**Kick-off memo: waste bunker crane with grab**

Operators of refuse incinerators need an overhead crane that mixes waste in the pit and feeds the furnace hoppers. If it stops, the furnace starves. We will build twelve a year, each complete with its runway.

**The building.** The side walls carry runway rails 16 m apart and 43.8 m long, running from a service bay past three hoppers to the far wall. Roof steel lies 3.3 m above the rail head. The hopper rims lie 4.2 m below it, and each hopper accepts a grab up to 5 m across when open. The supply is 400 V three-phase, with 127.4 kW allotted to the main motors.

**Work**
- Rated load on the hoist: 10 t, grab included.
- Grab: 4.5 m³, carrying 6.4 t of wet refuse, shut within 20 s.
- Lift: at least 22 m, at 40 m/min or faster.
- Travel along the pit: at least 34 m, at 55 m/min or faster.
- Travel across it: at least 9.5 m, at 40 m/min or faster.
- Duty: day and night, with the hoist running up to half the time.

**Limits**
- Crane and grab without runway: 32 t at most.
- Sag under trolley and rated load: span/1000 at most.
- After loss of a wheel or axle, a frame may drop 25 mm at most (CMAA 70). Rail sweeps sit within 5 mm of the rail (ASME B30.2).
- Dust, damp and falling litter everywhere: electrical gear to IP55.
- If power fails, the load stays up and the grab stays shut.
- Wheels can be changed in the service bay with the bridge still on its runway. Electrical gear on the bridge is reached from a railed walkway.

We have the usual crane builder's halls for cutting, forming, machining, welding, painting and assembly. Outside suppliers cover castings, forgings, rolled sections, gearing, hydraulics, ropes and electrics.

The designer's answer:

**What the pit asks of the crane**

Three load cases matter: the full load at mid-span, the full load beside one rail, and the grab biting into packed refuse. The hopper rims set the height. A loaded grab must clear rims that lie 4.2 m below the rail, so every millimetre between drum and tine tip counts.

**Keeping the grab above the hopper rims**

A single girder with the hoist hung beneath it is the simplest bridge. With the girder's underside 320 mm above the rail, a 720 mm drum end puts the drum axis about 40 mm below the rail. I put the trolley on top of two girders instead, with the drum axis 2,180 mm above the rail. The low arrangement would hang the grab 2.2 m lower, nearly 6 m below the rail, and it could not cross the rims.

**Girders sized by sag**

The trolley (about 8 t) and a full grab put about 90 kN on each girder. A rolled HEB 650 would sag 17.4 mm at mid-span (FL³/48EI), over the 16 mm allowed. A welded box of similar weight per metre does better. It is 950 mm deep, with 550 x 12 flanges and 8 mm webs, and I = 3.96 x 10⁹ mm⁴ gives about 9 mm. Being closed, it also resists the twist of the walkway outside it. Bending stress is about 43 MPa from the load and 21 MPa from girder and walkway, low for S355 under a single lift, so stiffness decides the section unless fatigue asks for more.

**Wheels and travel drives**

With the trolley hard against the right stop, the ropes hang 1.9 m from the rail, and the right-hand wheel on the walkway's side carries about 13 t. On a 500 mm wheel and the 50 mm flat of the rail head that is 128,000/(500 x 50) = 5.1 N/mm². The treads are hardened. The wheelbase is 4.2 m, about a quarter of the span, to hold the bridge square.

Each truck has a 5.5 kW geared motor on one of its two axles. At 35:1 they drive the bridge at 65 m/min with 9.5 kN between them. Two 2.2 kW units at 29:1 move the trolley at 49.5 m/min with 4.95 kN. With the grab empty, the trolley's two driven wheels grip only about 6 kN, so its ramp stays at 0.3 m/s².

The wheel seats are bored in line after welding, so distortion does not tilt the axles. Each seat opens downward. In the bay the truck is jacked up, the bearings come off, and an idle wheel and its axle leave as one set through a gate behind the bolted buffer plate. A driven axle reaches 345 mm inward, and a walkway platform that started at 200 mm would keep it from dropping. The end platforms therefore start at 370 mm, and a bolted 8 mm cover closes the rest. With gearmotor and cover off, the driven set leaves like an idle one. A truck has to rise about 250 mm for this. Before either one goes up, the supply festoon's tow pin is drawn and the towed carrier pushed clear of the link, which allows only 20 mm of lift and 18 mm sideways; raising the left truck swings it about 40 mm sideways.

**One hoist, and a grab that shuts itself**

A rope-closed grab needs a second winch that can also carry the full load. Two 90 kW motors break the 127.4 kW allotment by themselves. An electro-hydraulic grab needs 22 kW and one power cable, so I take that.

Four separate 20 mm ropes run straight from one drum to the grab, with no sheaves down in the dirt. Right- and left-hand grooves move the ropes of each pair apart equally, so the grab stays centred. At 630 mm rope diameter, 25 m of lift takes 12.6 turns, and about 3.5 stay on the drum at the bottom. Guard bars stand 4 mm from the rope over grooves 8 mm deep, so a slack rope cannot climb out.

The full grab weighs 10.36 t and needs 102 kN x 0.315 m = 32 kNm, or 32.5 kNm with the ropes paid out. Motor and 43:1 reducer give 35 kNm at 45 m/min. Lifting takes 102 kN x 0.75 m/s = 77 kW before losses. The brake's 2,200 Nm on the motor line is 2.9 times the load's torque there.

The 3.3 m drum shaft is longer than our lathe takes. It is sawn from 42CrMo4 bar, only its journals are ground, and locking assemblies hold the drum without weld or keyway. The drum is too large for the lathe as well, so its grooves are bought as split sleeves and welded on.

**Seven tines**

Shut, the tines enclose a body of about 0.92 m mean radius and 1.7 m height: π x 0.92² x 1.7 = 4.5 m³. Six tines with the same shells would leave gaps of about 0.6 m at their widest part. Seven leave about 0.45 m.

Each tine has a 90 mm cylinder, which pushes with 127 kN at 200 bar. On its shortest lever of 234 mm that makes 29.7 kNm, or 15 kN at a tip 1.92 m from the pivot. All seven share one pressure, so tines that meet something hard wait while the others close. The pump moves the 14.6 L needed at 55 L/min in 16 s.

Shells and tips are 450 HB wear steel, preheated for welding. Cheeks and backs are S355. Pivot pins are 80 mm 42CrMo4 in greased bronze bushes, which a bite at 200 bar loads to about 142,000/(80 x 140) = 13 MPa. The grab's body is a barrel with a 25 mm wall, which takes the cylinders' thrust and holds the oil.

**Making twelve a year**

Twelve cranes do not pay for patterns or dies. The frames are cut plate and sawn sections, MAG welded, then blasted and painted whole. The tines stay bare. Bearing cartridges, caps and axles are turned. We buy bridge wheels, bearings, gearmotors, reducer, brake, cylinders, pump, ropes, chain slings and electrical devices.

**Power to three moving bodies**

Six festoon cables follow the bridge and six more the trolley. Each towed carrier is pushed through a pin in a slotted link, so track errors do not load it.

The grab's cable winds on its own drum, chained to the rope drum at 36:24. One turn at 420 mm diameter, times 1.5, equals one turn at 630 mm, so cable and rope pay out together. A 180 Nm clutch slips at about 860 N in the cable. Fourteen hoses stay inside the grab, between valve block and cylinders.

The cabinets stand on the walkway, with gasketed doors and filtered air. The hoist converter returns braking energy to the mains.

**Building and servicing it**

Runway first, then trucks with their wheel sets, then girders. The bridge is squared before shear bars are welded against the girder seats. Walkway, drives and cabinets follow. The trolley goes up complete with its hoist, the ropes already wound on the drum, slung from three tapped pads. The tow frame, festoon carriers, grab and remaining cables come last, then the load test.

In the grab, the cone unbolts and the power unit lifts out whole: its 620 mm lid passes the 630 mm hole in the head plate.

**Check against the brief**

The model that follows does not yet contain the changes called for below for refuse and walkway access. Both must be settled before it is released.

- **Rated load, 10 t:** met by the drive, 32.5 kNm against 35 kNm even at 10.36 t. The load test is still to come.
- **Refuse, 6.4 t:** missed. The grab comes out at 3.96 t, so the rating leaves 6.0 t until the grab is lightened by 0.36 t or the crane rerated. Where that weight can come off without weakening tines or barrel has to be worked out; a higher rating needs the buyer's word.
- **Grab:** 4.5 m³, met; 4.44 m across at its widest, where the hoppers take 5 m, met; shut in 16 s of the 20 s allowed, met by calculation.
- **Hopper rims:** met. The lowest point of the tines' swing is 3.75 m below the rail with the grab fully raised, 0.45 m above the rims.
- **Lift:** 25 m at 45 m/min (22 m at 40 m/min asked), met.
- **Travel:** 37.9 m at 65 m/min (34 m at 55 m/min asked) and 10.9 m at 49.5 m/min (9.5 m at 40 m/min), met.
- **Roof:** 2.99 m at the supply track, 2.67 m over the trolley, under steel at 3.3 m, met.
- **Power:** 90 + 11 + 4.4 + 22 = 127.4 kW at 400 V, met with nothing spare.
- **Duty:** the hoist motor is rated for 60% running; heating of the whole hoist is to be tested. Fatigue of the girder, truck and trolley welds under day-and-night lifting has to be worked out before release.
- **Mass:** estimated at about 29 t against 32 t; to be weighed.
- **Sag:** about 9 mm against 16 mm, met by calculation.
- **Drop and sweeps:** truck and trolley lugs stand 18 mm above their rails (25 mm at most) and all sweeps 4 mm (5 mm at most), met.
- **IP55:** the bought motors, sensors and terminal boxes are rated for it, and the hoist brake's thruster and the grab's valve block are ordered to it; our cabinets are to be tested.
- **Power failure:** spring-set brakes and load-holding valves are fitted; creep of the shut grab is to be tested.
- **Wheel change:** met for the bridge's wheels, idle and driven, and for the trolley's. Those are 110 mm wide and leave through 120 mm gates once the frame is up about 170 mm; before that, the trolley festoon's tow pin is drawn and its towed carrier pushed clear of the link, which also gives only 20 mm.
- **Walkway access:** met for the cabinets, transformer, ballasts and the sensor that watches the bay; missed for the terminal box on the mast beyond the right truck and the lamps that hang below the toe board. Under the left platform the sensor would be out of reach and in the driven axle's way, so it sits between that platform's two rails. No part of crane or runway stands in its view there; what the bay itself puts in the way has to be checked on site. The box must move to the right end platform, at the price of longer festoon cables, and a way for all six of them over the truck and past its drive has to be worked out. The lamps need hinged hangers that swing them up to the railing for service only, while the trolley is held at the right stop and the festoon loops are gathered beyond them; hinge and catch have to be worked out.

Three trade-offs remain. Fine refuse falls between the tines. The grab cannot turn about its own axis. The ropes come no nearer than 3.2 m to the left rail, because most of the trolley lies on that side of them.

design.py (build123d, millimetres) builds the pieces and their assembly, and ends with product, the parts list, where each made piece names the folder of its shop programs. Part 1 of 7:

FILE: design.py
"""Double-girder waste bunker crane, 10 t x 16 m, with an electro-hydraulic grab whose seven tines enclose 4.5 m3."""
import functools
import math
from collections import defaultdict, namedtuple
from types import SimpleNamespace as Sizes

from build123d import *


# Runway. x counts from the left rail, y from the middle of the bridge, heights from the top of the runway rail.
RAIL_LEVEL = 3450  # above the tips of the raised grab; the pit lies below them
SPAN = 16000
MID = SPAN / 2
RUNWAY_FROM, RUNWAY_TO = -15200, 28600  # from the service bay, past the three hoppers, to the far wall
RUNWAY_BEAM = Sizes(h=650, w=300, web=16, flange=31)  # HEB 650
RUNWAY_RIB = Sizes(w=135, t=15, snipe=30, first=-13650, pitch=1500)
SOLE = Sizes(l=4800, w=460, bay_w=360, t=20, inset=300, clips=7)
SOLE_CLIP = Sizes(l=130, w=100, h=26, bolt=20, bolt_x=45, stud=30)
RUNWAY_RAIL = Sizes(h=140, head=70, foot=114, web=15, crown=42, l=10800)  # 43 kg/m
TROLLEY_RAIL = Sizes(h=108, head=60, foot=108, web=12, crown=31, gap=20)  # 30 kg/m
RAIL_TOE = Sizes(h=11, w=15)
CLIP = Sizes(l=140, w=85, h=26)
RUNWAY_STOP = Sizes(w=200, h=720, inset=10)
BEAM_TOP = -RUNWAY_RAIL.h - SOLE.t

# End trucks
TRUCK = Sizes(half=2510, bottom=60, top=800, t=15, top_w=320, end_t=25, floor_l=3500, floor_z=75, rib_t=10)
TRUCK_RIBS = (-1700, -1050, 200, 1050, 1700)
WHEELBASE = 4200
TRUCK_GATE = Sizes(w=156, top=535, lap=10, bolts=[(x, z) for x in (-110, 110) for z in (100, 510)])  # with the truck jacked up, a wheel set rolls out here
BRIDGE_BUFFER = Sizes(d=250, l=190, z=410, stud=24)
SWEEP = Sizes(w=170, top=165, t=12, gap=4, skirt=20, lift=20, holes=[(-50, 130), (50, 130)])  # ASME B30.2: 5 at most over the rail
DROP_LUG = Sizes(gap=18, h=180, t=25)  # CMAA 70: a frame that loses a wheel falls 25 at most
SHEAR_BAR = Sizes(l=260, h=60, t=20)
TRUCK_COVER = Sizes(w=250, h=200, t=6, z=650, holes=[(x, z) for x in (-100, 100) for z in (-75, 75)])
TRUCK_LUG = Sizes(w=130, h=160, t=20, y=2000, hole=50)
SEAT = Sizes(pad_w=290, pad_t=30, w=490, l=800, t=20, holes=[(x, y) for x in (-100, 0, 100) for y in (-345, 345)])

# Wheels, bearings and travel gearmotors; sizes along the axle count from the middle of the wheel
BRIDGE_GEAR = Sizes(tread=500, rim=550, gap=95, half=70, seat=110, collar=120, seal=150, journal=100, race=180, race_from=104, race_to=150,
                    wall=140, spigot=220, flange=300, flange_to=160, cap_to=175, circle=262, bolt=12, neck=90, neck_seal=110, stub=80, stub_to=345,
                    key=(28, 16, 110), stub_key=(22, 14, 100), case_from=215, case_to=465, case_w=340, below=160, above=680,
                    ear=(220, 350), ear_t=20, bush=56, motor_y=490, motor_d=250, motor_l=335)
TROLLEY_GEAR = Sizes(tread=315, rim=345, gap=76, half=55, seat=80, collar=90, seal=110, journal=70, race=125, race_from=84, race_to=115,
                     wall=110, spigot=155, flange=220, flange_to=125, cap_to=138, circle=188, bolt=12, neck=60, neck_seal=80, stub=50, stub_to=275,
                     key=(22, 14, 80), stub_key=(14, 9, 80), case_from=165, case_to=335, case_w=260, below=125, above=450,
                     ear=(180, 125), ear_t=13, bush=42, motor_y=320, motor_d=190, motor_l=260)
SEAL_W, SEAL_WALL, END_FLOAT = 12, 18, 0.4
JAW_PLAY = 4  # of an axle in the open jaw under its seat
NIPPLE = Sizes(thread=6, l=5.5, body=9, h=14, reach=14, head=6.5)  # DIN 71412 C
END_THREAD = 32  # depth of the tapped hole in the end of an axle or a pin
BRAKE_L, ENCODER_L = 95, 40
LIGHT_PRESS, PRESS, HEAVY_PRESS = 0.02, 0.04, 0.08
SLIP, PLAY, WELD_PLAY, CUT_PLAY = 0.04, 0.1, 0.2, 0.5

# Girders
GAUGE = 2600
GIRDER = Sizes(bottom=320, top=1270, w=500, flange_w=550, flange_t=12, web_t=8, over=170, end_t=10, web_l=3100, knee=250, taper=32, bend=40, splice=1300)
SEAT_Z = TRUCK.top + SEAT.pad_t
WEB_Z = (GIRDER.bottom + GIRDER.flange_t, GIRDER.top - GIRDER.flange_t)
END_Z = SEAT_Z + SEAT.t + GIRDER.flange_t
WEB_FROM = MID - 2 * GIRDER.web_l
TOP_FLANGE_L = (SPAN + 2 * GIRDER.over) / 5  # spliced to suit the cutting table
BOTTOM_FLANGE_L = (SPAN - 2 * GIRDER.splice) / 5
PORT = Sizes(xs=(5700, 9880), z=1080, d=120, ring=220, t=12)
STIFFENER = Sizes(l=4600, z=980)
TROLLEY_STOP = Sizes(x=-45, h=360, w=530, t=25, foot=160, heel=100, head=65, base=(-310, 10), base_t=20)
STOP_BLOCK = Sizes(w=160, h=260, striker=130, striker_t=100, striker_z=1570)
STOP_Z, STRIKER_X = GIRDER.top + TROLLEY_STOP.base_t, TROLLEY_STOP.x + STOP_BLOCK.w + STOP_BLOCK.striker_t
END_STIFFENER_X = 100
WEB_Y = -(GAUGE + GIRDER.w) / 2

# Walkway
POST = Sizes(w=50, d=80, y=-2870, pitch=1915, top=2170, holes=(860, 1240, 1420))
POSTS = [MID + k * POST.pitch for k in range(-3, 4)]
END_POSTS = (600, 1570)
POST_COLLAR = Sizes(w=170, d=110, t=12)
DIAPHRAGMS = [MID + k * POST.pitch / 2 for k in range(-7, 8)]
EDGE_Y = POST.y + POST.d / 2
FLOOR = Sizes(start=2200, t=5, toe=110)
FLOOR_Z = GIRDER.bottom + FLOOR.t
DROP = 280  # from the walkway to the drive platforms
PLATFORM = Sizes(start=370, l=1680, back=-1560, z=GIRDER.bottom - DROP)  # starts clear of the driven axles
AXLE_COVER = Sizes(start=200, l=250, front=EDGE_Y + 35, t=8)
AXLE_COVER_BOLTS = [(x, y) for x in (420, SPAN - 420) for y in (-2740, -2360, -1840, -1620)]
STAIR = Sizes(foot=1850, t=8, w=1190, x=2060, z=185)
HANGER_T = 10
HANDRAILS = (890, 1350)
TUBE_BEND = 150
RAIL_END = [(0, 0), (-345, 0), (-345, HANDRAILS[0] - HANDRAILS[1]), (0, HANDRAILS[0] - HANDRAILS[1])]
ACCESS_HOOP = [(295, SEAT_Z + SEAT.t), (295, 1790), (-340, 1790), (-340, 330), (-BRIDGE_GEAR.wall, 330)]
HOOP_Y = -1660
BRACE = Sizes(z=1190, rise=920)

# Stock sections
TUBE = {"type": "tube", "d": 33.7, "wall": 3.2}
POST_BOX = {"type": "box", "w": POST.w, "h": POST.d, "wall": 6, "r": 8}
STOP_BOX = {"type": "box", "w": RUNWAY_STOP.w, "h": RUNWAY_STOP.w, "wall": 12, "r": 20}
BLOCK_BOX = {"type": "box", "w": STOP_BLOCK.w, "h": STOP_BLOCK.w, "wall": 10, "r": 15}
CROSS_BOX = {"type": "box", "w": 200, "h": 300, "wall": 8, "r": 16}
STOOL_BOX = {"type": "box", "w": 150, "h": 150, "wall": 8, "r": 12}
TOW_BOX = {"type": "box", "w": 150, "h": 150, "wall": 6, "r": 12}
LEG_BOX = {"type": "box", "w": 120, "h": 120, "wall": 5, "r": 10}
BAR_BOX = {"type": "box", "w": 80, "h": 80, "wall": 6, "r": 8}
SIGNAL_BOX = {"type": "box", "w": 60, "h": 60, "wall": 5, "r": 7}
SIGN_BOX = {"type": "box", "w": 40, "h": 40, "wall": 3, "r": 6}
TRUNNION_TUBE = {"type": "tube", "d": 168, "wall": 12}
OUTRIGGER_CHANNEL = {"type": "channel", "w": DROP, "h": 80, "wall": 8}
ARM_CHANNEL = {"type": "channel", "w": 140, "h": POST.w, "wall": 7}
STEP_CHANNEL = {"type": "channel", "w": 200, "h": 40, "wall": 5}
STIFFENER_ANGLE = {"type": "angle", "w": 60, "h": 40, "wall": 5}
LAMP_ANGLE = {"type": "angle", "w": 150, "h": 200, "wall": 10}
SOLE_FLAT, BAY_SOLE_FLAT = ({"type": "rect", "w": w, "h": SOLE.t} for w in (SOLE.w, SOLE.bay_w))
TOE_FLAT = {"type": "rect", "w": FLOOR.toe, "h": FLOOR.t}

# Festoons; each list runs from the fixed end to the towed carrier
TRACK = Sizes(h=140, w=73, web=5, flange=7, y=-3230, start=170, end=16040)  # IPE 140
TRACK_Z = POST.top - TRACK.h
ARM_L = 470
SUPPLY_TRACK = Sizes(x=17000, z=2850, end=RUNWAY_TO + 200)
CARRIERS = (15880, 14630, 13490, 12440, 11570, 10770)
LOOP_PITCH, NEAR_LOOPS = 1150, 11  # the loops toward the service bay
GATHERED = (-2360, -1510, -670, -30, 490, 1100, 1720, 2070, 2440, 2840)
SUPPLY_CARRIERS = (*[GATHERED[0] - k * LOOP_PITCH for k in range(NEAR_LOOPS, 0, -1)], *GATHERED)  # at the far wall a loop of 3.5 m spans 3 m
CARRIER = Sizes(l=270, roller=56, cheek=37, t=8, bar=(-45, -25), saddle=90, drop=290, w=380, eye=335, screws=[(-70, -22), (70, 22)])
FESTOON = Sizes(d=34, lanes=(-155, -120, -85, 85, 120, 155), sag=1480)
TOW_LINK = Sizes(l=470, t=10, h=70, rise=175, rim=18, offset=22, lift=20)  # on its pin it floats 18 to each side, and 20 up and down
TOW_PIN = Sizes(d=30, l=62)
LOOP_CLAMP = Sizes(l=420, d=32, high=600, low=730)  # staggered, so that they pass each other when the loops gather
TOW_GUSSET = Sizes(leg=170, t=8)
TOW = Sizes(x=10260, foot=1700, top=2520, reach=-3730)
MAST = Sizes(root=2350, tail=90)  # its beam lies across the right truck's top at y = root

# Electrical gear on the bridge
SHEET_T, SHEET_BEND, LIP = 3, 4, 40
# doors: the middle of each opening, and 1 or -1 for the side on which its latch stands
CABINET = Sizes(w=1000, h=930, d=460, xs=(10944, 11950, 12956), y=-1590, z=345, opening=(400, 850), doors=((-240, 1), (240, -1)),
                feet=[(x, y) for x in (-400, 400) for y in (-120, -380)])
SIGN = Sizes(x=1430, short=490, seam=10, long=2290, z=1400, h=580, rails=(1490, 1890))
JAMB_W, MULLION_W = 60, 80
DOOR = Sizes(lap=27, face=20.5, rim=18, seal_w=15, seal_h=25)  # shut, it squeezes its seal by 30%
HINGE = Sizes(d=16, l=70, knuckle=30, pin=8, offset=10, z=20, heel=(6, 14), base_t=4, inset=90, swing=90)
LATCH = Sizes(d=20, pin=10, offset=13, wing=(76, 18, 26), bevel=6)
DOOR_GRIP = Sizes(l=120, d=10, h=40, inset=45, y=130)
HANDLE = Sizes(d=72, hole=34, shaft=12, socket=20, depth=14, boss=20, wing=(64, 16, 30), bolts=[(0, -27), (0, 27)])  # of the main switch
ROOF_FAN = Sizes(x=225, w=400, h=125, hole=260, bolts=[(x, y) for x in (-185, 185) for y in (-185, 185)])  # over the hoist converter
INLET_FILTER = Sizes(w=323, hole=270, y=-250, bolts=[(x, y) for x in (-149, 149) for y in (-149, 149)])
# Each device's cabinet, and its place across it
SLOTS = {"controller": (0, -290), "safety relay": (0, -95), "power supply": (0, 115), "bridge converter": (0, 320),
         "trolley converter": (1, -365), "branch fuses": (1, -165), "hoist converter": (1, 240),
         "contactor": (2, -355), "main switch": (2, -195), "service breakers": (2, -80), "terminal strip": (2, 170)}
DEVICE, TALL_DEVICE = Sizes(h=300, pitch=350, z=698), Sizes(h=634, pitch=674, z=510)
FAN = Sizes(depth=205, z=740, w=320, h=280)
FAN_HOOD = Sizes(d=130, foot=200, waist=(420, 560), duct=200, roof=100, wall=4)
SLOT, VENT = Sizes(x=90, w=60, h=260), Sizes(x=250, w=200, h=240)  # windows in a cabinet's side
FAN_BOLTS = [(window.x, FAN.z + side * (FAN.h / 2 + 15)) for window in (SLOT, VENT) for side in (-1, 1)]
DUCT = Sizes(window=(20, 440, 20, 140), first=70, pitch=45, z=55, bolts=[(80, 160), (380, 160)])
ENTRY = Sizes(t=18, lap=15, left={1: 20, 2: 9, 5: 8, 6: 12, 7.5: 14}, right={0: 16, 1: 42, 2.2: 42, 3.2: 9, 3.7: 12, 4.3: 9, 5: 20, 5.7: 9, 7: 9})  # lane and cable
FEED_ZS = [FAN.z + (k - 2.5) * (FESTOON.d + 6) for k in range(len(FESTOON.lanes))]
FLANGE_T = 4  # of the bought boxes and devices
LUG_MOUTH = (65, 0, 11)  # where a wire enters its earth lug
FLOOR_PAD, BOX_PAD = Sizes(w=60, t=20), Sizes(w=40, t=12)
LAMPS = [3200 + 3070 * k for k in range(4)]
LAMP = Sizes(d=510, h=450, neck=100, neck_h=190, y=EDGE_Y - 85, z=230, hanger=120)
SPARE_BELL = Sizes(x=95, y=330, z=915, neck_h=150, arm=70, t=10)  # x and y count from the middle of its post's right face
HORN = Sizes(z=1265, driver=90, driver_l=90, throat=60, mouth=190, l=260, tilt=12, wall=3)
CAST_GEAR = Sizes(w=150, d=160, top=(-30, 100), can=(130, 90), case=(115, 130, -240), knob=(70, 45, -90), gland=(36, 30, -200))
SIGNALS = Sizes(start=6830, l=920, z=410, xs=[70 + 260 * k for k in range(4)])
TRANSFORMER = Sizes(x=3290, y=-2560, w=430, d=340, h=545, feet=245)
WEB_BOXES = ((980, 1100), (1410, 1170))
SMALL_PITCH = POST.holes[2] - POST.holes[1]
SENSOR_PLATE = Sizes(x=END_POSTS[0] + POST.w / 2, y=-2840, z=840, w=220, h=170, t=10, middle=115)  # between the left platform's two rails

# Cable ways
TRUNKING_BOX = {"type": "box", "w": 180, "h": 260, "wall": 3, "r": 6}
TRUNKING = Sizes(xs=(13950, 14930), l=820)
FEED_CHANNEL = {"type": "channel", "w": 420, "h": 60, "wall": 3}
FEED_TRAY = Sizes(x=16070, y=-2150, l=500, z=1200)
SUPPLY_CHANNEL = {"type": "channel", "w": 160, "h": 60, "wall": 3}
SUPPLY_TRAY = Sizes(x=SPAN + GIRDER.over + SUPPLY_CHANNEL["w"] / 2, start=-1350, end=2500)
ARM_TRAY = Sizes(start=-3400, l=1650, lift=15)
TRAY_CHANNEL = {"type": "channel", "w": 120, "h": 40, "wall": 3}
KERB_FLAT = {"type": "rect", "w": 50, "h": FLOOR.t}
KERB = Sizes(start=4000, l=6000, y=-2690)
RAMP = Sizes(xs=(10215, 13680), y=-2385, l=600, foot=30, slope=40, top=60, angle=30)

# Trolley
TROLLEY_RAIL_Z = GIRDER.top + TROLLEY_RAIL.h
TROLLEY = Sizes(start=8240, end=12100, bottom=1410, top=1730, t=12, end_t=20, wheels=(8820, 11420), floor_l=2100, deck_to=9700)
TROLLEY_AXLE_Z = TROLLEY_RAIL_Z + TROLLEY_GEAR.tread / 2
UNDER_DECK = TROLLEY.top - TROLLEY.t
INSIDE, OUTSIDE = GAUGE / 2 - TROLLEY_GEAR.wall, GAUGE / 2 + TROLLEY_GEAR.wall
CROSS_BEAMS = (9060, 9590, 11060, 11980)
TROLLEY_GATE = Sizes(w=120, top=1695, bolts=[(y, z) for y in (-85, 85) for z in (1535, 1705)], sensor_z=1462)
TROLLEY_BUFFER = Sizes(d=200, l=380, z=1620, stud=20)
DOME = Sizes(x=10280, r=430, d=90, t=10)
TRUNNION = Sizes(x=10060, z=1550, out=200, collar=250, collar_t=40, cap=200, cap_t=20)  # the bare frame is turned over on these two for welding
LIFTING_PAD = Sizes(w=120, t=40, thread=24, y=950)
SIDE_PORT = Sizes(x=10790, z=1530, d=50, ring=110, t=20)
GUARD_HOOP = [(0, 0), (0, 660), (360, 660), (360, 0)]
GUARDS = ((8300, -960), (8300, -500))
SHELF = Sizes(start=8350, end=9400, w=490, t=20, z=1655, gussets=(8500, 9300))

# Hoist
ROPE_X, HOIST_Z = 10820, 2180
DRUM = Sizes(d=630, shell=590, t=20, half=1090, disc=720, disc_t=40, shaft=140, bar=141, shaft_from=-1358, shaft_to=1985)
JOURNAL = DRUM.shaft - 0.02  # g6: everything slides along the drum shaft, and is then drawn tight on it
DRAWN_TIGHT = JOURNAL - PRESS
DRUM_HUB = Sizes(d=320, collar=340, l=120, bore=190)
LOCKING = Sizes(l=116, screws=14, head=(21, 14))
DRUM_X = ROPE_X - DRUM.d / 2
ROPE = Sizes(d=20, oversize=0.6, pitch=22, turns=16, groove=10.6, depth=8, spread=70)  # DIN 15061: grooves 0.375 d deep at least
CHAIN_Y = 470
FALLS = [(side * CHAIN_Y + way * ROPE.spread, way) for side in (-1, 1) for way in (-1, 1)]  # where each rope leaves, and the way it is wound
CLAMP = Sizes(l=84, w=60, h=22, r=318, squeeze=2, z=ROPE.turns * ROPE.pitch, angles=(60, 120))  # r: its underside, 5 over the groove crests
CLAMPS = [(y + way * CLAMP.z, way * angle) for y, way in FALLS for angle in CLAMP.angles]
SLEEVE_SEAM = 2  # degrees between the halves of a grooved sleeve
ROPE_GUARD = Sizes(d=40, l=730, gap=4, angles=(12, 40), arm_t=20, foot=(140, 190, 12), bolts=[(0, -65), (0, 65)])
HOUSING = Sizes(bore=240, slide=0.04, race_bore=160, race_w=60, float=5, t=80, r=165, h=170, foot=460, foot_h=40, bolts=200,
                cover=320, cover_t=20, boss=250, boss_h=40, circle=286, seal=170)
ADAPTER = Sizes(nut=190, nut_h=28, tail=5)  # H 3032
CAM_SWITCH = Sizes(w=110, h=70, l=150, spigot=42, shaft=12, stub=16, pitch=100)
LOAD_CELL = Sizes(l=600, w=110, h=80, foot_h=25, bolts=270)
PEDESTAL = Sizes(l=620, w=220, t=25, foot=760, cheek_y=85, cheek_t=15)
CELL_Z = HOIST_Z - HOUSING.h - LOAD_CELL.h
MOTOR = Sizes(x=8850, y=-600, l=1000, d=500, h=280, shaft=75, shaft_l=140, foot_t=30, feet=[(x, y) for x in (-228.5, 228.5) for y in (-209, 210)])  # IEC 280 M: A 457, B 419, C 190
BED = Sizes(start=8550, end=9660, front=-430, back=320, t=20, ribs=(8700, 9000, 9300, 9590), rib_l=560)
BED_Z = HOIST_Z - MOTOR.h - BED.t
BRAKE = Sizes(drum=400, w=150, base=(-130, 550), base_t=20, bolts=(-90, 515), bolt_y=100)  # DIN 15435
REDUCER = Sizes(y=1520, w=380, big=385, small=265, nose=130, wall=20, leg=9200, bush=60, stage=2.56, lanes=((65, 195), (205, 315)),
                shafts=(0, 500, 940, 1325, DRUM_X - MOTOR.x), journals=(190, 120, 100, 85, MOTOR.shaft))
REEL = Sizes(x=8550, z=1800, barrel=390, t=5, flange=540, flange_t=8, start=490, l=645, inlet=605, window=40, window_angle=20, shaft_from=348, shaft_to=1600, blocks=(430, GAUGE / 2), cable=30, turns=21)
CLEAT = Sizes(w=60, h=32, t=28, squeeze=2, bolts=[(-18, 242), (18, 242)])
REEL_TUBE = {"type": "tube", "d": 60, "wall": 8}
REEL_INLET = REEL.start + REEL.inlet - REEL.shaft_from
PILLOW = Sizes(l=241, w=70, body=50, foot_h=25, bolts=92, slot=(25, 20), ring=(-25.4, 39.7))  # UCP 212
WASHER_T = 5
INSERT_HUB = Sizes(d=80, bore=REEL_TUBE["d"], screw=8, l=10, zs=(32,))  # hubs with set screws
ROTOR_HUB = Sizes(d=120, bore=REEL_TUBE["d"], screw=8, l=30, zs=(-10,))
COUPLING_HUB = Sizes(d=140, bore=MOTOR.shaft, screw=12, l=30, zs=(MOTOR.y + MOTOR.l + 60, REDUCER.y - 60))
SPROCKETS = Sizes(pitch=25.4, teeth=(36, 24), y=1457, roller=16, w=16, hub=40, plate=21, plate_t=6)  # 16B-1
TENSIONER = Sizes(x=9220, r=50, w=30, spindle=24, l=330)  # its 160 of lift take up one link
CHAIN_GUARD = Sizes(left=REEL.x - 125, right=DRUM_X + 175, feet=(SHELF.z + SHELF.t, CELL_Z), tops=(1900, 2400), w=50, foot=60, lap=6, slot=150,
                    shafts=((REEL.x, REEL.z), (DRUM_X, HOIST_Z)))
SPOOLER = Sizes(x=9250, screw=32, lead=32, stroke=[-20, 600], nut=60, block=35, race=58, race_w=13, rod=20, rod_x=45, base=(-75, 110), base_t=10, slot=25,
                bolts=[(x, y) for x in (-50, 85) for y in (620, 1060)], table=80, bow=300, rollers=(0, 14, 28, 42))
SPOOLER_CHAIN = Sizes(pitch=12.7, teeth=(25, 26), y=363, roller=8.5, w=7, hub=30, plate=12, plate_t=4)  # 08B-1; the guide moves 30.8 for a turn of the reel
SPOOLER_GUARD = Sizes(left=REEL.x - 75, right=SPOOLER.x + 75, feet=(TROLLEY.top,) * 2, tops=(1870, 1870), w=40, foot=60, lap=6, slot=66,
                      shafts=((REEL.x, REEL.z), (SPOOLER.x, REEL.z)))
ROLLER = Sizes(d=50, h=80, offset=41)  # guides the reeling cable; offset counts from the cable's middle
COUPLING_HOOD = Sizes(half=135, bevel=60, skirt=120, start=410, l=805, legs=(440, 1140), leg_w=50, leg_t=6, foot=80)
SLIP_RING = Sizes(y=1510, d=210, l=330, bolts=125)
SHEAVE = Sizes(r=240, rim=520, w=76, z=1510, yaw=-27, arm_t=12, guide_z=1290, guide_w=90, rollers=-460)  # VDE 0298-3: its root radius is 7.5 cable diameters
FAIRLEAD = Sizes(d=50, pitch=1.5, l=12, flats=60, nut_h=8)

# Grab; (r, z) lie in the plane of a tine
TINES, FIRST_TINE = 7, 244
TINE_ANGLES = [FIRST_TINE + k * 360 / TINES for k in range(TINES)]
BARREL = Sizes(d=686, t=25, bottom=-2310, top=-1240, floor=740, floor_t=20, window=(-1590, -1450), window_angle=20)  # its wall takes the thrust of all seven cylinders
HEAD = Sizes(d=1050, hole=630, t=40, lid_t=12, circle=800)
HEAD_Z = BARREL.top + HEAD.t
CONE = Sizes(top=560, foot=800, h=545, t=6, strip=130)
GASKET = Sizes(t=2, fitted=1.6)
TANK = Sizes(z=-2005, ring_t=25, thread=18, hole=520, lid=620, lid_t=15, circle=575, pump=200, motor_circle=300, ports=235)
WELL_DRAIN = Sizes(z=TANK.z + TANK.ring_t, h=30, angle=5)  # slots between the pivot lugs let water out of the motor's well
PUMP_MOTOR = Sizes(d=330, flange=350, spigot=250, spigot_h=5, h=580, shaft=48, shaft_l=110, key=(14, 9, 90))  # IEC 180, flange FF300
RETURN_TUBE, RETURN_L = {"type": "tube", "d": 42.4, "wall": 2.6}, 270
RISER = Sizes(d=27, h=480)
VALVE = Sizes(d=260, h=105, bolts=100, hoses=265)  # the hoses come down clear of its plate
STAND = Sizes(z=-1357, t=15, post=30, circle=430, earth=(0, 175))  # carries the valve block over the motor
VALVE_Z = STAND.z + STAND.t
HATCH = Sizes(x=-210, y=-45, w=160, l=310, lap=25, t=6)  # over filter and filler
PIVOT, ROD_EYE, HEAD_EYE = (600, -2130), (807, -1900), (440, -1300)
TINE = Sizes(w=150, cheek_t=12, t=10, end=-3200)
BACK_ARC = Sizes(centre=(1330, -2560), r=858, start=104, stop=-14, lead=250)
SHELL_ARC = Sizes(centre=(1330, -2630), r=660, start=115, stop=0, lead=380)
SHELL_WIDTHS = ((0, 170), (560, 170), (860, 620), (1280, 620), (1800, 420), (None, 170))  # along the shell, and how wide it is there
TINE_BULKHEAD = Sizes(heading=-25, bend=80, r=25)  # closes the tine's box at its root and takes its twist into the hub
TIP = Sizes(l=250, t=80, w=150, nose_w=24, nose_t=14, land=20)
HUB = Sizes(d=140, bore=100, half=83, collar=6, bush_l=70)
EYE = Sizes(d=110, w=50, boss=100, gap=26)
PIVOT_PIN, EYE_PIN, PIN_HEAD, KEEPER_T, LUG_T = 80, 60, 14, 12, 25
PIN_PLAY = 0.25  # lets a pin pass two eyes that are welded on in a jig
PIN_STOP = Sizes(w=14, l=40, t=12, land=2)  # land: what the flat leaves of the head beside the shank
LUG_SCREWS = [(360, -2250), (360, -2050), (360, -1750)]  # hold the pivot lug for boring
GREASE = Sizes(thread=16, pitch=1.5, depth=12, over=8, outlet=5)  # leads to the room between the two bushes
PIVOT_GAP = HUB.half + HUB.collar + 1
CYLINDER = Sizes(bore=90, rod=56, d=110, cap=75, floor=105, l=545, piston=50, port=200)
CYLINDER_L = math.dist(HEAD_EYE, ROD_EYE)
CYLINDER_WAY = ((ROD_EYE[0] - HEAD_EYE[0]) / CYLINDER_L, 0, (ROD_EYE[1] - HEAD_EYE[1]) / CYLINDER_L)
HEAD_LUG = Sizes(x=200, y=430, w=100, eye=100)
HEAD_LUGS = [(a * HEAD_LUG.x, b * HEAD_LUG.y) for a in (-1, 1) for b in (-1, 1)]
SLING = Sizes(wire=18, pitch=86, links=8, h=970, clevis=95, jaw=18, bolt=30, thread=24)
MASTER_LINK = Sizes(l=150, w=110, wire=26, z=812, gather=(20, 800))  # heights count from the lugs' eyes; gather: where each leg points
EQUALISER_Z = HEAD_Z + HEAD_LUG.eye + SLING.h
EQUALISER_H, SOCKET_L = 110, 260
PLUG_BOX = Sizes(d=250, l=380, foot_t=8)

BUFFER_Y = TRUCK.half + 2 * TRUCK.end_t + BRIDGE_BUFFER.l
STOP_YS = (RUNWAY_FROM + RUNWAY_STOP.inset + RUNWAY_STOP.w, RUNWAY_TO - RUNWAY_STOP.inset - RUNWAY_STOP.w)
BRIDGE_RANGE = [STOP_YS[0] + BUFFER_Y, STOP_YS[1] - BUFFER_Y]
BUFFER_X = STRIKER_X + TROLLEY_BUFFER.l + 2 * TROLLEY.end_t
TROLLEY_RANGE = [BUFFER_X - TROLLEY.start, SPAN - BUFFER_X - TROLLEY.end]
HOIST_RANGE = [-300, 24700]
TINE_RANGE = [-3, 62]

# Threads: pitch, clearance hole; across flats, head height, height of a lock nut's thread and of its collar
PITCH = {6: 1, 8: 1.25, 10: 1.5, 12: 1.75, 16: 2, 20: 2.5, 24: 3}
CLEAR = {6: 6.6, 12: 13.5, 16: 17.5, 20: 22, 24: 25}
HEXAGON = {6: (10, 4, 5.2, 7), 12: (18, 7.5, 10.8, 14.4), 16: (24, 10), 20: (30, 12.5), 24: (36, 15, 21.5, 28.7)}
PORT_THREAD = Sizes(d=24, pitch=1.5, l=14)  # ISO 9974; each fitting brings its sealing ring

S235, S355, DC01, C45, CRMO, WEAR = "mild steel S235", "structural steel S355", "steel DC01", "steel C45", "alloy steel 42CrMo4", "wear steel 450 HB"
YELLOW, OCHRE, PALE, BROWN = "#e8ae32 paint", "#c4923e paint", "#f3df9a paint", "#8a7150 paint"
BLUE, GREY, SKY, WHITE, DARK, ORANGE = "#3b5578 paint", "#8c94a3 paint", "#a9b8de paint", "#d9dce2 paint", "#45474b paint", "#c8694a paint"
STEEL, BARE, ZINC, RUBBER, WORN = "steel", "#85786f steel", "zinc steel", "black rubber", "#7d7570 paint"

RIGHT, LEFT, BACK, FRONT, UP, DOWN = (1, 0, 0), (-1, 0, 0), (0, 1, 0), (0, -1, 0), (0, 0, 1), (0, 0, -1)
ON_BASE = (Align.CENTER, Align.CENTER, Align.MIN)
PIECES = {}


def listed(entry):
    """Enters a piece in the parts list under its function's name."""
    def enter(make):
        folder = make.__name__.removeprefix("make_")
        name = folder.replace("_", " ").capitalize()
        PIECES[name] = entry if "bought" in entry else {"folder": folder, **entry}

        @functools.cache
        @functools.wraps(make)
        def named():
            part = make()
            part.label = name
            return part
        return named
    return enter


def made(material, finish):
    return listed({"material": material, "finish": finish})


def bought(name, kg, finish, material="steel", **more):
    return listed({"bought": name, "grams": round(kg * 1000), "finish": finish, "material": material, **more})


def thread(d, start, end, male=False, pitch=None):
    return {"male": male, "d": d, "pitch": pitch or PITCH[d], "from": list(start), "to": list(end)}


# Sketches and features that many pieces share

def at(x=0, y=0, z=0, facing=UP, along=None):
    """A place whose z axis points the way of facing, and whose x axis the way of along."""
    usual = {RIGHT: BACK, LEFT: FRONT, BACK: LEFT}.get(facing, RIGHT)
    return Location(Plane((x, y, z), x_dir=along or usual, z_dir=facing))


def polar(r, angle, centre=(0, 0)):
    return centre[0] + r * math.cos(math.radians(angle)), centre[1] + r * math.sin(math.radians(angle))


def bolt_circle(d, count=4, start=45, centre=(0, 0)):
    return [polar(d / 2, start + k * 360 / count, centre) for k in range(count)]


def holes(d, spots):
    return [(x, y, d) for x, y in spots]


def outline(*corners):
    """A polygon; a third number rounds that corner."""
    turning = sum(a[0] * b[1] - a[1] * b[0] for a, b in zip(corners, corners[1:] + corners[:1]))
    with BuildSketch() as sketch:
        Polygon(*[c[:2] for c in corners[::1 if turning > 0 else -1]], align=None)
        for x, y, radius in (c for c in corners if len(c) == 3):
            fillet(sketch.vertices().sort_by_distance((x, y, 0))[0], radius)
    return sketch.sketch


def oblong(x0, x1, y0, y1, *radius):
    return outline((x0, y0, *radius), (x1, y0, *radius), (x1, y1, *radius), (x0, y1, *radius))


def centred(w, h, *radius):
    return oblong(-w / 2, w / 2, -h / 2, h / 2, *radius)


def disc(d):
    with BuildSketch() as sketch:
        Circle(d / 2)
    return sketch.sketch


def slotted(l, w, spots, turn=0):
    with BuildSketch() as sketch:
        with Locations(*spots):
            SlotOverall(l, w, rotation=turn)
    return sketch.sketch


def belt(a, ra, b, rb):
    """Two circles and what lies between their tangents."""
    way = math.degrees(math.atan2(b[1] - a[1], b[0] - a[0]))
    spread = math.degrees(math.acos((ra - rb) / math.dist(a, b)))
    with BuildSketch() as sketch:
        with BuildLine():
            first = ThreePointArc(*[polar(ra, way + turn, a) for turn in (spread, 180, -spread)])
            second = ThreePointArc(*[polar(rb, way + turn, b) for turn in (-spread, 0, spread)])
            Line(first @ 1, second @ 0)
            Line(second @ 1, first @ 0)
        make_face()
    return sketch.sketch


def plate(shape, t, bores=(), windows=()):
    """A flat piece on z = 0, with round holes (x, y, d) and windows."""
    with BuildPart() as piece:
        with BuildSketch():
            add(shape)
            for window in windows:
                add(window, mode=Mode.SUBTRACT)
            for x, y, d in bores:
                with Locations((x, y)):
                    Circle(d / 2, mode=Mode.SUBTRACT)
        extrude(amount=t)
    return piece.part


def turned(*corners, bores=()):
    """A profile (diameter, z) revolved about z; a third number chamfers that corner. bores: holes (x, y, d) right through."""
    points = []
    for before, corner, after in zip(corners[-1:] + corners[:-1], corners, corners[1:] + corners[:1]):
        here = Vector(corner[0] / 2, corner[1])
        points += [here + (Vector(c[0] / 2, c[1]) - here).normalized() * corner[2] for c in (before, after)] if len(corner) == 3 else [here]
    profile = outline(*[(p.X, p.Y) for p in points])
    with BuildPart() as piece:
        revolve(Plane.XZ * profile, Axis.Z)
        for x, y, d in bores:
            with Locations((x, y, 0)):
                Hole(d / 2)
    return piece.part


def ring(outer, inner, z0, z1):
    return turned((inner, z0), (outer, z0), (outer, z1), (inner, z1))


def stock(section):
    s = Sizes(**section)
    with BuildSketch() as sketch:
        if s.type in ("round", "tube"):
            Circle(s.d / 2)
            if s.type == "tube":
                Circle(s.d / 2 - s.wall, mode=Mode.SUBTRACT)
        elif s.type == "box":
            RectangleRounded(s.w, s.h, s.r)
            RectangleRounded(s.w - 2 * s.wall, s.h - 2 * s.wall, s.r - s.wall, mode=Mode.SUBTRACT)
        elif s.type == "rect":
            Rectangle(s.w, s.h)
        else:
            corner = (Align.MIN if s.type == "angle" else Align.CENTER, Align.MIN)
            Rectangle(s.w, s.h, align=corner)
            with Locations((s.wall if s.type == "angle" else 0, s.wall)):
                Rectangle(s.w if s.type == "angle" else s.w - 2 * s.wall, s.h, align=corner, mode=Mode.SUBTRACT)
    return sketch.sketch


def sawn(section, length, bores=()):
    """A length of stock along x, with holes (x, d) through its upper wall."""
    profile = Plane.YZ * stock(section)
    with BuildPart() as piece:
        extrude(profile, length, dir=RIGHT)
        for x, d in bores:
            with Locations((x, 0, 0)):
                Cylinder(d / 2, section.get("h") or section["d"], align=ON_BASE, mode=Mode.SUBTRACT)
    return piece.part


def mitred(run, rise):
    """A tube along x that climbs by rise between two posts that stand run apart."""
    length, profile = math.hypot(run, rise), Plane.YZ.offset(-TUBE["d"]) * stock(TUBE)
    with BuildPart() as piece:
        extrude(profile, length + 2 * TUBE["d"], dir=RIGHT)
        split(bisect_by=Plane((0, 0, 0), z_dir=(run, -rise, 0)), keep=Keep.TOP)
        split(bisect_by=Plane((length, 0, 0), z_dir=(run, -rise, 0)), keep=Keep.BOTTOM)
    return piece.part


def bent(corners):
    profile = stock(TUBE)
    with BuildPart() as piece:
        with BuildLine() as path:
            FilletPolyline(*corners, radius=TUBE_BEND)
        sweep(Plane(corners[0], z_dir=Vector(corners[1]) - Vector(corners[0])) * profile, path.wire())
    return piece.part


Course = namedtuple("Course", "start heading legs t")  # a bent plate's underside: lengths, and bends (radius, angle to the left)


def station(course, run, lift=0):
    """The point that lies run along a course and lift to its left."""
    point, heading = course.start, course.heading
    for leg, length in zip(course.legs, leg_lengths(course)):
        part = min(run, length)
        if isinstance(leg, tuple):
            side = math.copysign(90, leg[1])
            centre = polar(leg[0], heading + side, point)
            heading += leg[1] * part / length
            point = polar(leg[0], heading - side, centre)
        else:
            point = polar(part, heading, point)
        run -= part
    return polar(lift, heading + 90, point)


def leg_lengths(course):
    return [leg[0] * math.radians(abs(leg[1])) if isinstance(leg, tuple) else leg for leg in course.legs]


def folded(course, width, bores=()):
    """A plate bent or rolled along a course in XZ. bores: (point on its face, way in, d)."""
    with BuildPart() as piece:
        with BuildSketch(Plane.XZ):
            with BuildLine():
                run = 0
                for leg, length in zip(course.legs, leg_lengths(course)):
                    for lift in (0, course.t):
                        a, b, c = (station(course, run + share * length, lift) for share in (0, 0.5, 1))
                        ThreePointArc(a, b, c) if isinstance(leg, tuple) else Line(a, c)
                    run += length
                for end in (0, run):
                    Line(station(course, end), station(course, end, course.t))
            make_face()
        extrude(amount=width / 2, both=True)
        for point, way, d in bores:
            with Locations(Plane(point, z_dir=way)):
                Cylinder(d / 2, course.t, align=ON_BASE, mode=Mode.SUBTRACT)
    return piece.part


def beam(s, length):
    """A rolled I-section along z, standing on y = 0."""
    half = [(s.w / 2, 0), (s.w / 2, s.flange), (s.web / 2, s.flange), (s.web / 2, s.h - s.flange), (s.w / 2, s.h - s.flange), (s.w / 2, s.h)]
    return plate(outline(*half, *[(-x, y) for x, y in half[::-1]]), length)


def rail(s, length):
    """A flat-bottomed rail along z, standing on y = 0."""
    half = [(s.foot / 2, 0), (s.foot / 2, RAIL_TOE.h), (s.foot / 2 - RAIL_TOE.w, RAIL_TOE.h), (s.web / 2, 2.2 * RAIL_TOE.h),
            (s.web / 2, s.h - s.crown), (s.head / 2, s.h - 0.75 * s.crown), (s.head / 2, s.h, 10)]
    return plate(outline(*half, *[(-c[0], *c[1:]) for c in half[::-1]]), length)


@functools.cache
def bolt(d, length):
    flats, head = HEXAGON[d][:2]
    with BuildPart() as piece:
        with BuildSketch():
            RegularPolygon(flats / 2, 6, major_radius=False)
        extrude(amount=head)
        Cylinder(d / 2, length, align=(Align.CENTER, Align.CENTER, Align.MAX))
    piece.part.label = f"Bolt M{d}x{length}"
    PIECES[piece.part.label] = {"bought": f"ISO4017 M{d}x{length}"}
    return piece.part


@functools.cache
def nut(d):
    flats, _, height, collar = HEXAGON[d]
    with BuildPart() as piece:
        with BuildSketch():
            RegularPolygon(flats / 2, 6, major_radius=False)
        extrude(amount=height)
        Cylinder(0.45 * flats, collar, align=ON_BASE)
        Hole(d / 2)
    piece.part.label = f"Nut M{d}"
    PIECES[piece.part.label] = {"bought": f"ISO7040 M{d}"}
    return piece.part


@functools.cache
def set_screw(d, length):
    with BuildPart() as piece:
        Cylinder(d / 2, length, align=(Align.CENTER, Align.CENTER, Align.MAX))
    piece.part.label = f"Set screw M{d}x{length}"
    PIECES[piece.part.label] = {"bought": f"ISO4026 M{d}x{length}"}
    return piece.part


def hub_threads(s):
    return [thread(s.screw, (0, s.d / 2, z), (0, s.bore / 2, z)) for z in s.zs]


def tapped_hub(hub, s):
    """A hub along z with holes for its set screws, toward +y."""
    with BuildPart() as piece:
        add(hub)
        with Locations(*[at(0, 0, z, BACK) for z in s.zs]):
            Cylinder(s.screw / 2, s.d / 2, align=ON_BASE, mode=Mode.SUBTRACT)
    return piece.part


# Runway

@bought("rolled beam HEB 650, S355, 43.8 m", 9850, GREY)
def make_runway_beam():  # three mill lengths, spliced on site and drawn as one
    return beam(RUNWAY_BEAM, RUNWAY_TO - RUNWAY_FROM)


@made(S355, GREY)
def make_runway_stiffener():
    """Stands between the flanges on the pit's side of the web; its corners clear the beam's root fillets."""
    s, half = RUNWAY_RIB, RUNWAY_BEAM.h / 2 - RUNWAY_BEAM.flange
    return plate(outline((0, s.snipe - half), (s.snipe, -half), (s.w, -half), (s.w, half), (s.snipe, half), (0, half - s.snipe)), s.t)


@made(S355, GREY)
def make_sole_plate():
    """Widens the beam's top flange against the wheels' side thrust, and carries the rail and its clips."""
    return sawn(SOLE_FLAT, SOLE.l)


@made(S355, GREY)
def make_bay_sole_plate():
    return sawn(BAY_SOLE_FLAT, SOLE.l)


@bought("crane rail 43 kg/m, 10.8 m", 482, STEEL)
def make_runway_rail():
    return rail(RUNWAY_RAIL, RUNWAY_RAIL.l)


def clip(s):
    """Stands beside a rail's foot, whose edge is x = 0, and reaches over its toe."""
    return plate(outline((0, 0), (s.w, 0), (s.w, RAIL_TOE.h), (0.7 * s.w, s.h), (1 - RAIL_TOE.w, s.h), (1 - RAIL_TOE.w, RAIL_TOE.h), (0, RAIL_TOE.h)), s.l)


@bought("weldable rail clip, forged S355", 1.1, GREY)
def make_rail_clip():
    return clip(CLIP)


@bought("adjustable rail clip with weld-on base, M20 stud and nut", 2.6, GREY)
def make_runway_clip():  # base, jaw, stud and nut are one piece, drawn tightened
    s, (flats, nut_h), jaw = SOLE_CLIP, HEXAGON[SOLE_CLIP.bolt], clip(SOLE_CLIP)
    seat = at(s.bolt_x, s.h, s.l / 2, BACK)
    with BuildPart() as piece:
        add(jaw)
        with BuildSketch(seat):
            RegularPolygon(flats / 2, 6, major_radius=False)
        extrude(amount=nut_h + WASHER_T)
        with Locations(seat):
            Cylinder(s.bolt / 2, s.stud, align=ON_BASE)
    return piece.part


@made(S355, YELLOW)
def make_runway_stop():
    return sawn(STOP_BOX, RUNWAY_STOP.h)


# Running gear, in two sizes; z is the axle and y points up

def side_plate(g, shape, t, z, wheels, driven, spare, bores=()):
    """A frame's wall with a seat for each wheel's cartridge and holes for a gearmotor's torque bushes. Each seat opens downward, so that wheel and axle
    go in and out as one set. The seats are cut smaller by spare, and bored in line once the frame is welded."""
    screws = [p for x in wheels for p in bolt_circle(g.circle, centre=(x, z))] + [(driven + side * g.ear[0], z + g.ear[1]) for side in (-1, 1)]
    jaws = [Pos(x, z - g.rim / 2) * centred(g.collar + JAW_PLAY, g.rim) for x in wheels]
    return plate(shape, t, [*[(x, z, g.spigot + SLIP - spare) for x in wheels], *holes(g.bolt, screws), *bores], jaws)


def over_rail(g, w, rail_z, top):
    """A plate that sweeps a rail: it reaches down on both sides of the head, as far apart as the wheel's flanges."""
    side = [(g.gap / 2 + 2, rail_z + SWEEP.gap), (g.gap / 2 + 2, rail_z - SWEEP.skirt), (w / 2, rail_z - SWEEP.skirt, 10), (w / 2, top, 10)]
    return outline(*side, *[(-c[0], *c[1:]) for c in side[::-1]])


def drop_lug(w):
    return plate(oblong(-w / 2, w / 2, DROP_LUG.gap, DROP_LUG.gap + DROP_LUG.h), DROP_LUG.t)


def grease_port(g):
    """Where grease enters a cap, between its seal and its spigot. It crosses the bearing, and the surplus lifts the inner seal's lip."""
    return 0, -(g.neck_seal + g.race - 16) / 4


def key_floor(d, key):
    """How far the floor of a DIN 6885 keyseat lies from the axis."""
    return d / 2 - {16: 10, 14: 9, 12: 7.5, 9: 5.5}[key[1]]


def keyway_top(d, key):
    return key_floor(d, key) + key[1] + 0.4


def keyseats(g, driven):
    """Diameter, key and middle of each keyseat of an axle."""
    return [(g.seat, g.key, 0), (g.stub, g.stub_key, (g.case_from + g.stub_to) / 2)][:1 + driven]


def keyed(hub, d, key):
    with BuildPart() as piece:
        add(hub)
        Box(keyway_top(d, key), key[0], 4 * hub.bounding_box().diagonal, align=(Align.MIN, Align.CENTER, Align.CENTER), mode=Mode.SUBTRACT)
    return piece.part


def parallel_key(key):
    with BuildPart() as piece:
        with BuildSketch(Plane.YZ):
            SlotOverall(key[2], key[0], rotation=90)
        extrude(amount=key[1])
    return piece.part


def wheel(g):
    half = [(g.seat, g.half, 1), (g.rim, g.half, 2), (g.rim, g.gap / 2), (g.tread, g.gap / 2)]
    return keyed(turned(*half, *[(c[0], -c[1], *c[2:]) for c in half[::-1]]), g.seat, g.key)


def axle(g, driven):
    tail = [(g.neck, g.race_to), (g.neck, g.case_from, 1), (g.stub, g.case_from), (g.stub, g.stub_to, 1),
            (g.bolt, g.stub_to), (g.bolt, g.stub_to - END_THREAD), (0, g.stub_to - END_THREAD)] if driven else [(0, g.race_to)]
    journal, seat = g.journal + LIGHT_PRESS, g.seat + HEAVY_PRESS
    blank = turned((0, -g.race_to), (journal, -g.race_to, 1), (journal, -g.race_from), (g.collar, -g.race_from, 1), (g.collar, -g.half),
                   (seat, -g.half), (seat, g.half - 1, 1), (journal, g.half - 1), (journal, g.race_to, 1), *tail)
    with BuildPart() as piece:
        add(blank)
        for d, key, z in keyseats(g, driven):
            with BuildSketch(Plane.YZ.offset(key_floor(d, key))):
                with Locations((0, z)):
                    SlotOverall(key[2], key[0], rotation=90)
            extrude(amount=key[1], mode=Mode.SUBTRACT)
    return piece.part


def sleeve(g):
    return turned((g.journal + PLAY, g.half, 1), (g.collar, g.half), (g.collar, g.race_from, 1), (g.journal + PLAY, g.race_from))


def cartridge(g):
    inner, throat = g.race_from - SEAL_WALL, g.collar + 10
    return turned((g.seal, inner, 1), (g.spigot, inner, 1), (g.spigot, g.wall), (g.flange, g.wall), (g.flange, g.flange_to, 1), (g.race, g.flange_to, 1),
                  (g.race, g.race_from), (throat, g.race_from), (throat, inner + SEAL_W), (g.seal, inner + SEAL_W), bores=holes(CLEAR[g.bolt], bolt_circle(g.circle)))


def cap(g, pierced):
    """Its spigot stops short of the bearing, so that the welded width of the frame can't preload the pair."""
    floor, recess, spigot = g.flange_to - 2, g.race - 16, g.race_to + END_FLOAT
    middle = [(g.neck_seal, g.cap_to, 1), (g.neck_seal, g.cap_to - SEAL_W), (g.neck + 4, g.cap_to - SEAL_W), (g.neck + 4, floor)] if pierced else [(0, g.cap_to), (0, floor)]
    return turned((recess, spigot), (g.race - 2 * PLAY, spigot, 1), (g.race - 2 * PLAY, g.flange_to), (g.flange, g.flange_to), (g.flange, g.cap_to, 2),
                  *middle, (recess, floor), bores=[*holes(CLEAR[g.bolt], bolt_circle(g.circle)), (*grease_port(g), NIPPLE.thread)])


def outer_race(bore, outer, w):
    track = outer - (outer - bore) / 4
    return turned((track, 0), (outer, 0, 2), (outer, w, 2), (track, w))


def inner_race(bore, outer, w):
    """The inner ring with its two rows of rollers."""
    land, track = bore + (outer - bore) / 4, outer - (outer - bore) / 4 - PLAY
    rows = [c for z0, z1 in ((3, w / 2 - 1), (w / 2 + 1, w - 3)) for c in ((land, z0), (track, z0), (track, z1), (land, z1))]
    return turned((bore, 0, 2), (land, 0), *rows, (land, w), (bore, w, 2))


def lip_seal(bore, outer):
    return turned((bore, 0), (outer, 0, 1), (outer, SEAL_W, 1), (outer - 6, SEAL_W), (outer - 6, 3), (bore + 5, 3), (bore + 5, 9), (bore, 9))


def gear_case(g):
    w = g.case_w / 2
    body, lid = oblong(-w, w, -g.below, g.above, 0.7 * w), centred(0.6 * (g.case_to - g.case_from), 0.5 * g.above, 15)
    ears = oblong(-g.ear[0] - 28, g.ear[0] + 28, g.ear[1] - 35, g.ear[1] + 35, 25)
    with BuildPart() as piece:
        extrude(Plane.XY.offset(g.case_from) * body, g.case_to - g.case_from)
        chamfer(piece.edges().group_by(Axis.Z)[-1], 12)
        extrude(Plane.XY.offset(g.case_from) * ears, g.ear_t)
        extrude(Plane((0, (g.above - g.below) / 2, (g.case_from + g.case_to) / 2), x_dir=UP, z_dir=RIGHT) * lid, w + 8, both=True)
        with Locations((-g.ear[0], g.ear[1], g.case_from), (*g.ear, g.case_from)):
            Hole(CLEAR[g.bolt] / 2)
        Hole(g.collar / 2 + PLAY)
    return piece.part


def output_shaft(g):
    """The hollow shaft, with the disc that a screw draws against the axle's end."""
    hollow = keyed(turned((g.stub, g.case_from, 1), (g.collar, g.case_from), (g.collar, g.case_to), (g.stub, g.case_to)), g.stub, g.stub_key)
    retainer = ring(g.stub + 2, CLEAR[g.bolt], g.stub_to + 1, g.stub_to + KEEPER_T)
    with BuildPart() as piece:
        add([hollow, retainer])
    return piece.part


def finned(d, length, fins=20):
    """A ribbed motor frame on z = 0, between plain end shields."""
    with BuildPart() as piece:
        with BuildSketch():
            Circle(0.43 * d)
            with PolarLocations(0.44 * d, fins):
                Rectangle(0.1 * d, 0.025 * d)
        extrude(amount=length)
        with Locations((0, 0, 0), (0, 0, 0.9 * length)):
            Cylinder(d / 2, 0.1 * length, align=ON_BASE)
    return piece.part


def travel_motor(g):
    frame = finned(g.motor_d, g.motor_l)
    with BuildPart() as piece:
        add(frame)
        with Locations((0, 0.62 * g.motor_d, 0.75 * g.motor_l)):
            Box(0.5 * g.motor_d, 0.56 * g.motor_d, 0.35 * g.motor_l)
    return piece.part


def motor_brake(g):
    return turned((0, 0), (g.motor_d, 0), (g.motor_d, BRAKE_L, 18), (0, BRAKE_L))


def encoder():
    return turned((0, 0), (58, 0), (58, ENCODER_L, 3), (0, ENCODER_L))


def torque_bush(g):
    return ring(g.bush, CLEAR[g.bolt], g.wall, g.case_from)

@bought("angled grease nipple DIN 71412 C M6", 0.008, ZINC, threads=[thread(NIPPLE.thread, (0, 0, 0), (0, 0, -NIPPLE.l), True)])
def make_angle_nipple():
    s = NIPPLE
    with BuildPart() as piece:
        Box(s.body, s.body, s.h, align=ON_BASE)
        Cylinder(s.thread / 2, 2 * s.l)
        with Locations(at(0, 0, s.h - s.body / 2, RIGHT)):
            Cylinder(s.head / 2, s.reach, align=ON_BASE)
    return piece.part


BRIDGE_DRIVE = "shaft-mounted helical geared motor 400 V 5.5 kW, 35:1, with thermal protector, disc brake and encoder, IP55"
TROLLEY_DRIVE = "shaft-mounted helical geared motor 400 V 2.2 kW, 29:1, with thermal protector, disc brake and encoder, IP55"


@bought("forged crane wheel DIN 15049, 500 x 95, tread hardened, bore 110 H7 with keyway", 190, STEEL)
def make_bridge_wheel():
    return wheel(BRIDGE_GEAR)


@made(CRMO, STEEL)
def make_bridge_drive_axle():
    return axle(BRIDGE_GEAR, driven=True)


@made(CRMO, STEEL)
def make_bridge_idler_axle():
    return axle(BRIDGE_GEAR, driven=False)


@bought("parallel key DIN 6885 A 28 x 16 x 110", 0.36, STEEL)
def make_bridge_wheel_key():
    return parallel_key(BRIDGE_GEAR.key)


@bought("parallel key DIN 6885 A 22 x 14 x 100", 0.23, STEEL)
def make_bridge_drive_key():
    return parallel_key(BRIDGE_GEAR.stub_key)


@made(C45, STEEL)
def make_bridge_sleeve():
    return sleeve(BRIDGE_GEAR)


@made(C45, OCHRE)
def make_bridge_cartridge():
    return cartridge(BRIDGE_GEAR)


@made(C45, OCHRE)
def make_bridge_blind_cap():
    return cap(BRIDGE_GEAR, pierced=False)


@made(C45, OCHRE)
def make_bridge_open_cap():
    return cap(BRIDGE_GEAR, pierced=True)


@bought("spherical roller bearing 22220, 100 x 180 x 46", 2, STEEL)
def make_bridge_outer_ring():
    return outer_race(BRIDGE_GEAR.journal, BRIDGE_GEAR.race, BRIDGE_GEAR.race_to - BRIDGE_GEAR.race_from)


@bought("spherical roller bearing 22220, 100 x 180 x 46", 2.9, STEEL)
def make_bridge_inner_ring():
    return inner_race(BRIDGE_GEAR.journal, BRIDGE_GEAR.race, BRIDGE_GEAR.race_to - BRIDGE_GEAR.race_from)


@bought("shaft seal DIN 3760 120 x 150 x 12", 0.09, RUBBER, "rubber NBR")
def make_bridge_seal():
    return lip_seal(BRIDGE_GEAR.collar, BRIDGE_GEAR.seal)


@bought("shaft seal DIN 3760 with dust lip 90 x 110 x 12", 0.05, RUBBER, "rubber NBR")
def make_bridge_cap_seal():
    return lip_seal(BRIDGE_GEAR.neck, BRIDGE_GEAR.neck_seal)


@bought(BRIDGE_DRIVE, 150, BLUE)
def make_bridge_gear_case():
    return gear_case(BRIDGE_GEAR)


@bought(BRIDGE_DRIVE, 11, STEEL)
def make_bridge_output_shaft():
    return output_shaft(BRIDGE_GEAR)


@bought(BRIDGE_DRIVE, 48, BLUE)
def make_bridge_motor():
    return travel_motor(BRIDGE_GEAR)


@bought(BRIDGE_DRIVE, 12, BLUE)
def make_bridge_brake():
    return motor_brake(BRIDGE_GEAR)


@bought(BRIDGE_DRIVE, 0.3, DARK)
def make_bridge_encoder():
    return encoder()


@bought("steel-sleeved torque arm bush 56 x 75", 0.9, DARK)
def make_bridge_torque_bush():
    return torque_bush(BRIDGE_GEAR)


@made(CRMO, STEEL)
def make_trolley_wheel():
    return wheel(TROLLEY_GEAR)


@made(CRMO, STEEL)
def make_trolley_drive_axle():
    return axle(TROLLEY_GEAR, driven=True)


@made(CRMO, STEEL)
def make_trolley_idler_axle():
    return axle(TROLLEY_GEAR, driven=False)


@bought("parallel key DIN 6885 A 22 x 14 x 80", 0.18, STEEL)
def make_trolley_wheel_key():
    return parallel_key(TROLLEY_GEAR.key)


@bought("parallel key DIN 6885 A 14 x 9 x 80", 0.08, STEEL)
def make_trolley_drive_key():
    return parallel_key(TROLLEY_GEAR.stub_key)


@made(C45, STEEL)
def make_trolley_sleeve():
    return sleeve(TROLLEY_GEAR)


@made(C45, PALE)
def make_trolley_cartridge():
    return cartridge(TROLLEY_GEAR)


@made(C45, PALE)
def make_trolley_blind_cap():
    return cap(TROLLEY_GEAR, pierced=False)


@made(C45, PALE)
def make_trolley_open_cap():
    return cap(TROLLEY_GEAR, pierced=True)


@bought("spherical roller bearing 22214, 70 x 125 x 31", 0.6, STEEL)
def make_trolley_outer_ring():
    return outer_race(TROLLEY_GEAR.journal, TROLLEY_GEAR.race, TROLLEY_GEAR.race_to - TROLLEY_GEAR.race_from)


@bought("spherical roller bearing 22214, 70 x 125 x 31", 0.95, STEEL)
def make_trolley_inner_ring():
    return inner_race(TROLLEY_GEAR.journal, TROLLEY_GEAR.race, TROLLEY_GEAR.race_to - TROLLEY_GEAR.race_from)


@bought("shaft seal DIN 3760 90 x 110 x 12", 0.05, RUBBER, "rubber NBR")
def make_trolley_seal():
    return lip_seal(TROLLEY_GEAR.collar, TROLLEY_GEAR.seal)


@bought("shaft seal DIN 3760 with dust lip 60 x 80 x 12", 0.03, RUBBER, "rubber NBR")
def make_trolley_cap_seal():
    return lip_seal(TROLLEY_GEAR.neck, TROLLEY_GEAR.neck_seal)


@bought(TROLLEY_DRIVE, 58, BLUE)
def make_trolley_gear_case():
    return gear_case(TROLLEY_GEAR)


@bought(TROLLEY_DRIVE, 5, STEEL)
def make_trolley_output_shaft():
    return output_shaft(TROLLEY_GEAR)


@bought(TROLLEY_DRIVE, 24, BLUE)
def make_trolley_motor():
    return travel_motor(TROLLEY_GEAR)


@bought(TROLLEY_DRIVE, 6, BLUE)
def make_trolley_brake():
    return motor_brake(TROLLEY_GEAR)


@bought(TROLLEY_DRIVE, 0.3, DARK)
def make_trolley_encoder():
    return encoder()


@bought("steel-sleeved torque arm bush 42 x 55", 0.4, DARK)
def make_trolley_torque_bush():
    return torque_bush(TROLLEY_GEAR)


# End trucks

TRUCK_INSIDE = BRIDGE_GEAR.wall - TRUCK.t


@made(S355, OCHRE)
def make_truck_top():
    return plate(oblong(-TRUCK.top_w / 2, TRUCK.top_w / 2, 0, TRUCK.half), TRUCK.t)


@made(S355, OCHRE)
def make_truck_diaphragm():
    return plate(oblong(-TRUCK_INSIDE, TRUCK_INSIDE, TRUCK.floor_z + TRUCK.t, TRUCK.top - TRUCK.t), TRUCK.rib_t, [(0, BRIDGE_BUFFER.z, PORT.d)])


def truck_side(spare=0):
    shape = oblong(0, TRUCK.half, TRUCK.bottom, TRUCK.top - TRUCK.t)
    return side_plate(BRIDGE_GEAR, shape, TRUCK.t, BRIDGE_GEAR.tread / 2, [WHEELBASE / 2], WHEELBASE / 2, spare)


@made(S355, OCHRE)
def make_truck_side():
    return truck_side()


@made(S355, OCHRE)
def make_truck_drop_lug():
    return drop_lug(2 * TRUCK_INSIDE)


@made(S355, OCHRE)
def make_truck_bottom():
    return plate(centred(2 * TRUCK_INSIDE, TRUCK.floor_l), TRUCK.t)


def gateway(half, bottom, top, gate):
    side = [(gate.w / 2, gate.top, 15), (gate.w / 2, bottom), (half, bottom), (half, top)]
    return outline(*side, *[(-c[0], *c[1:]) for c in side[::-1]])
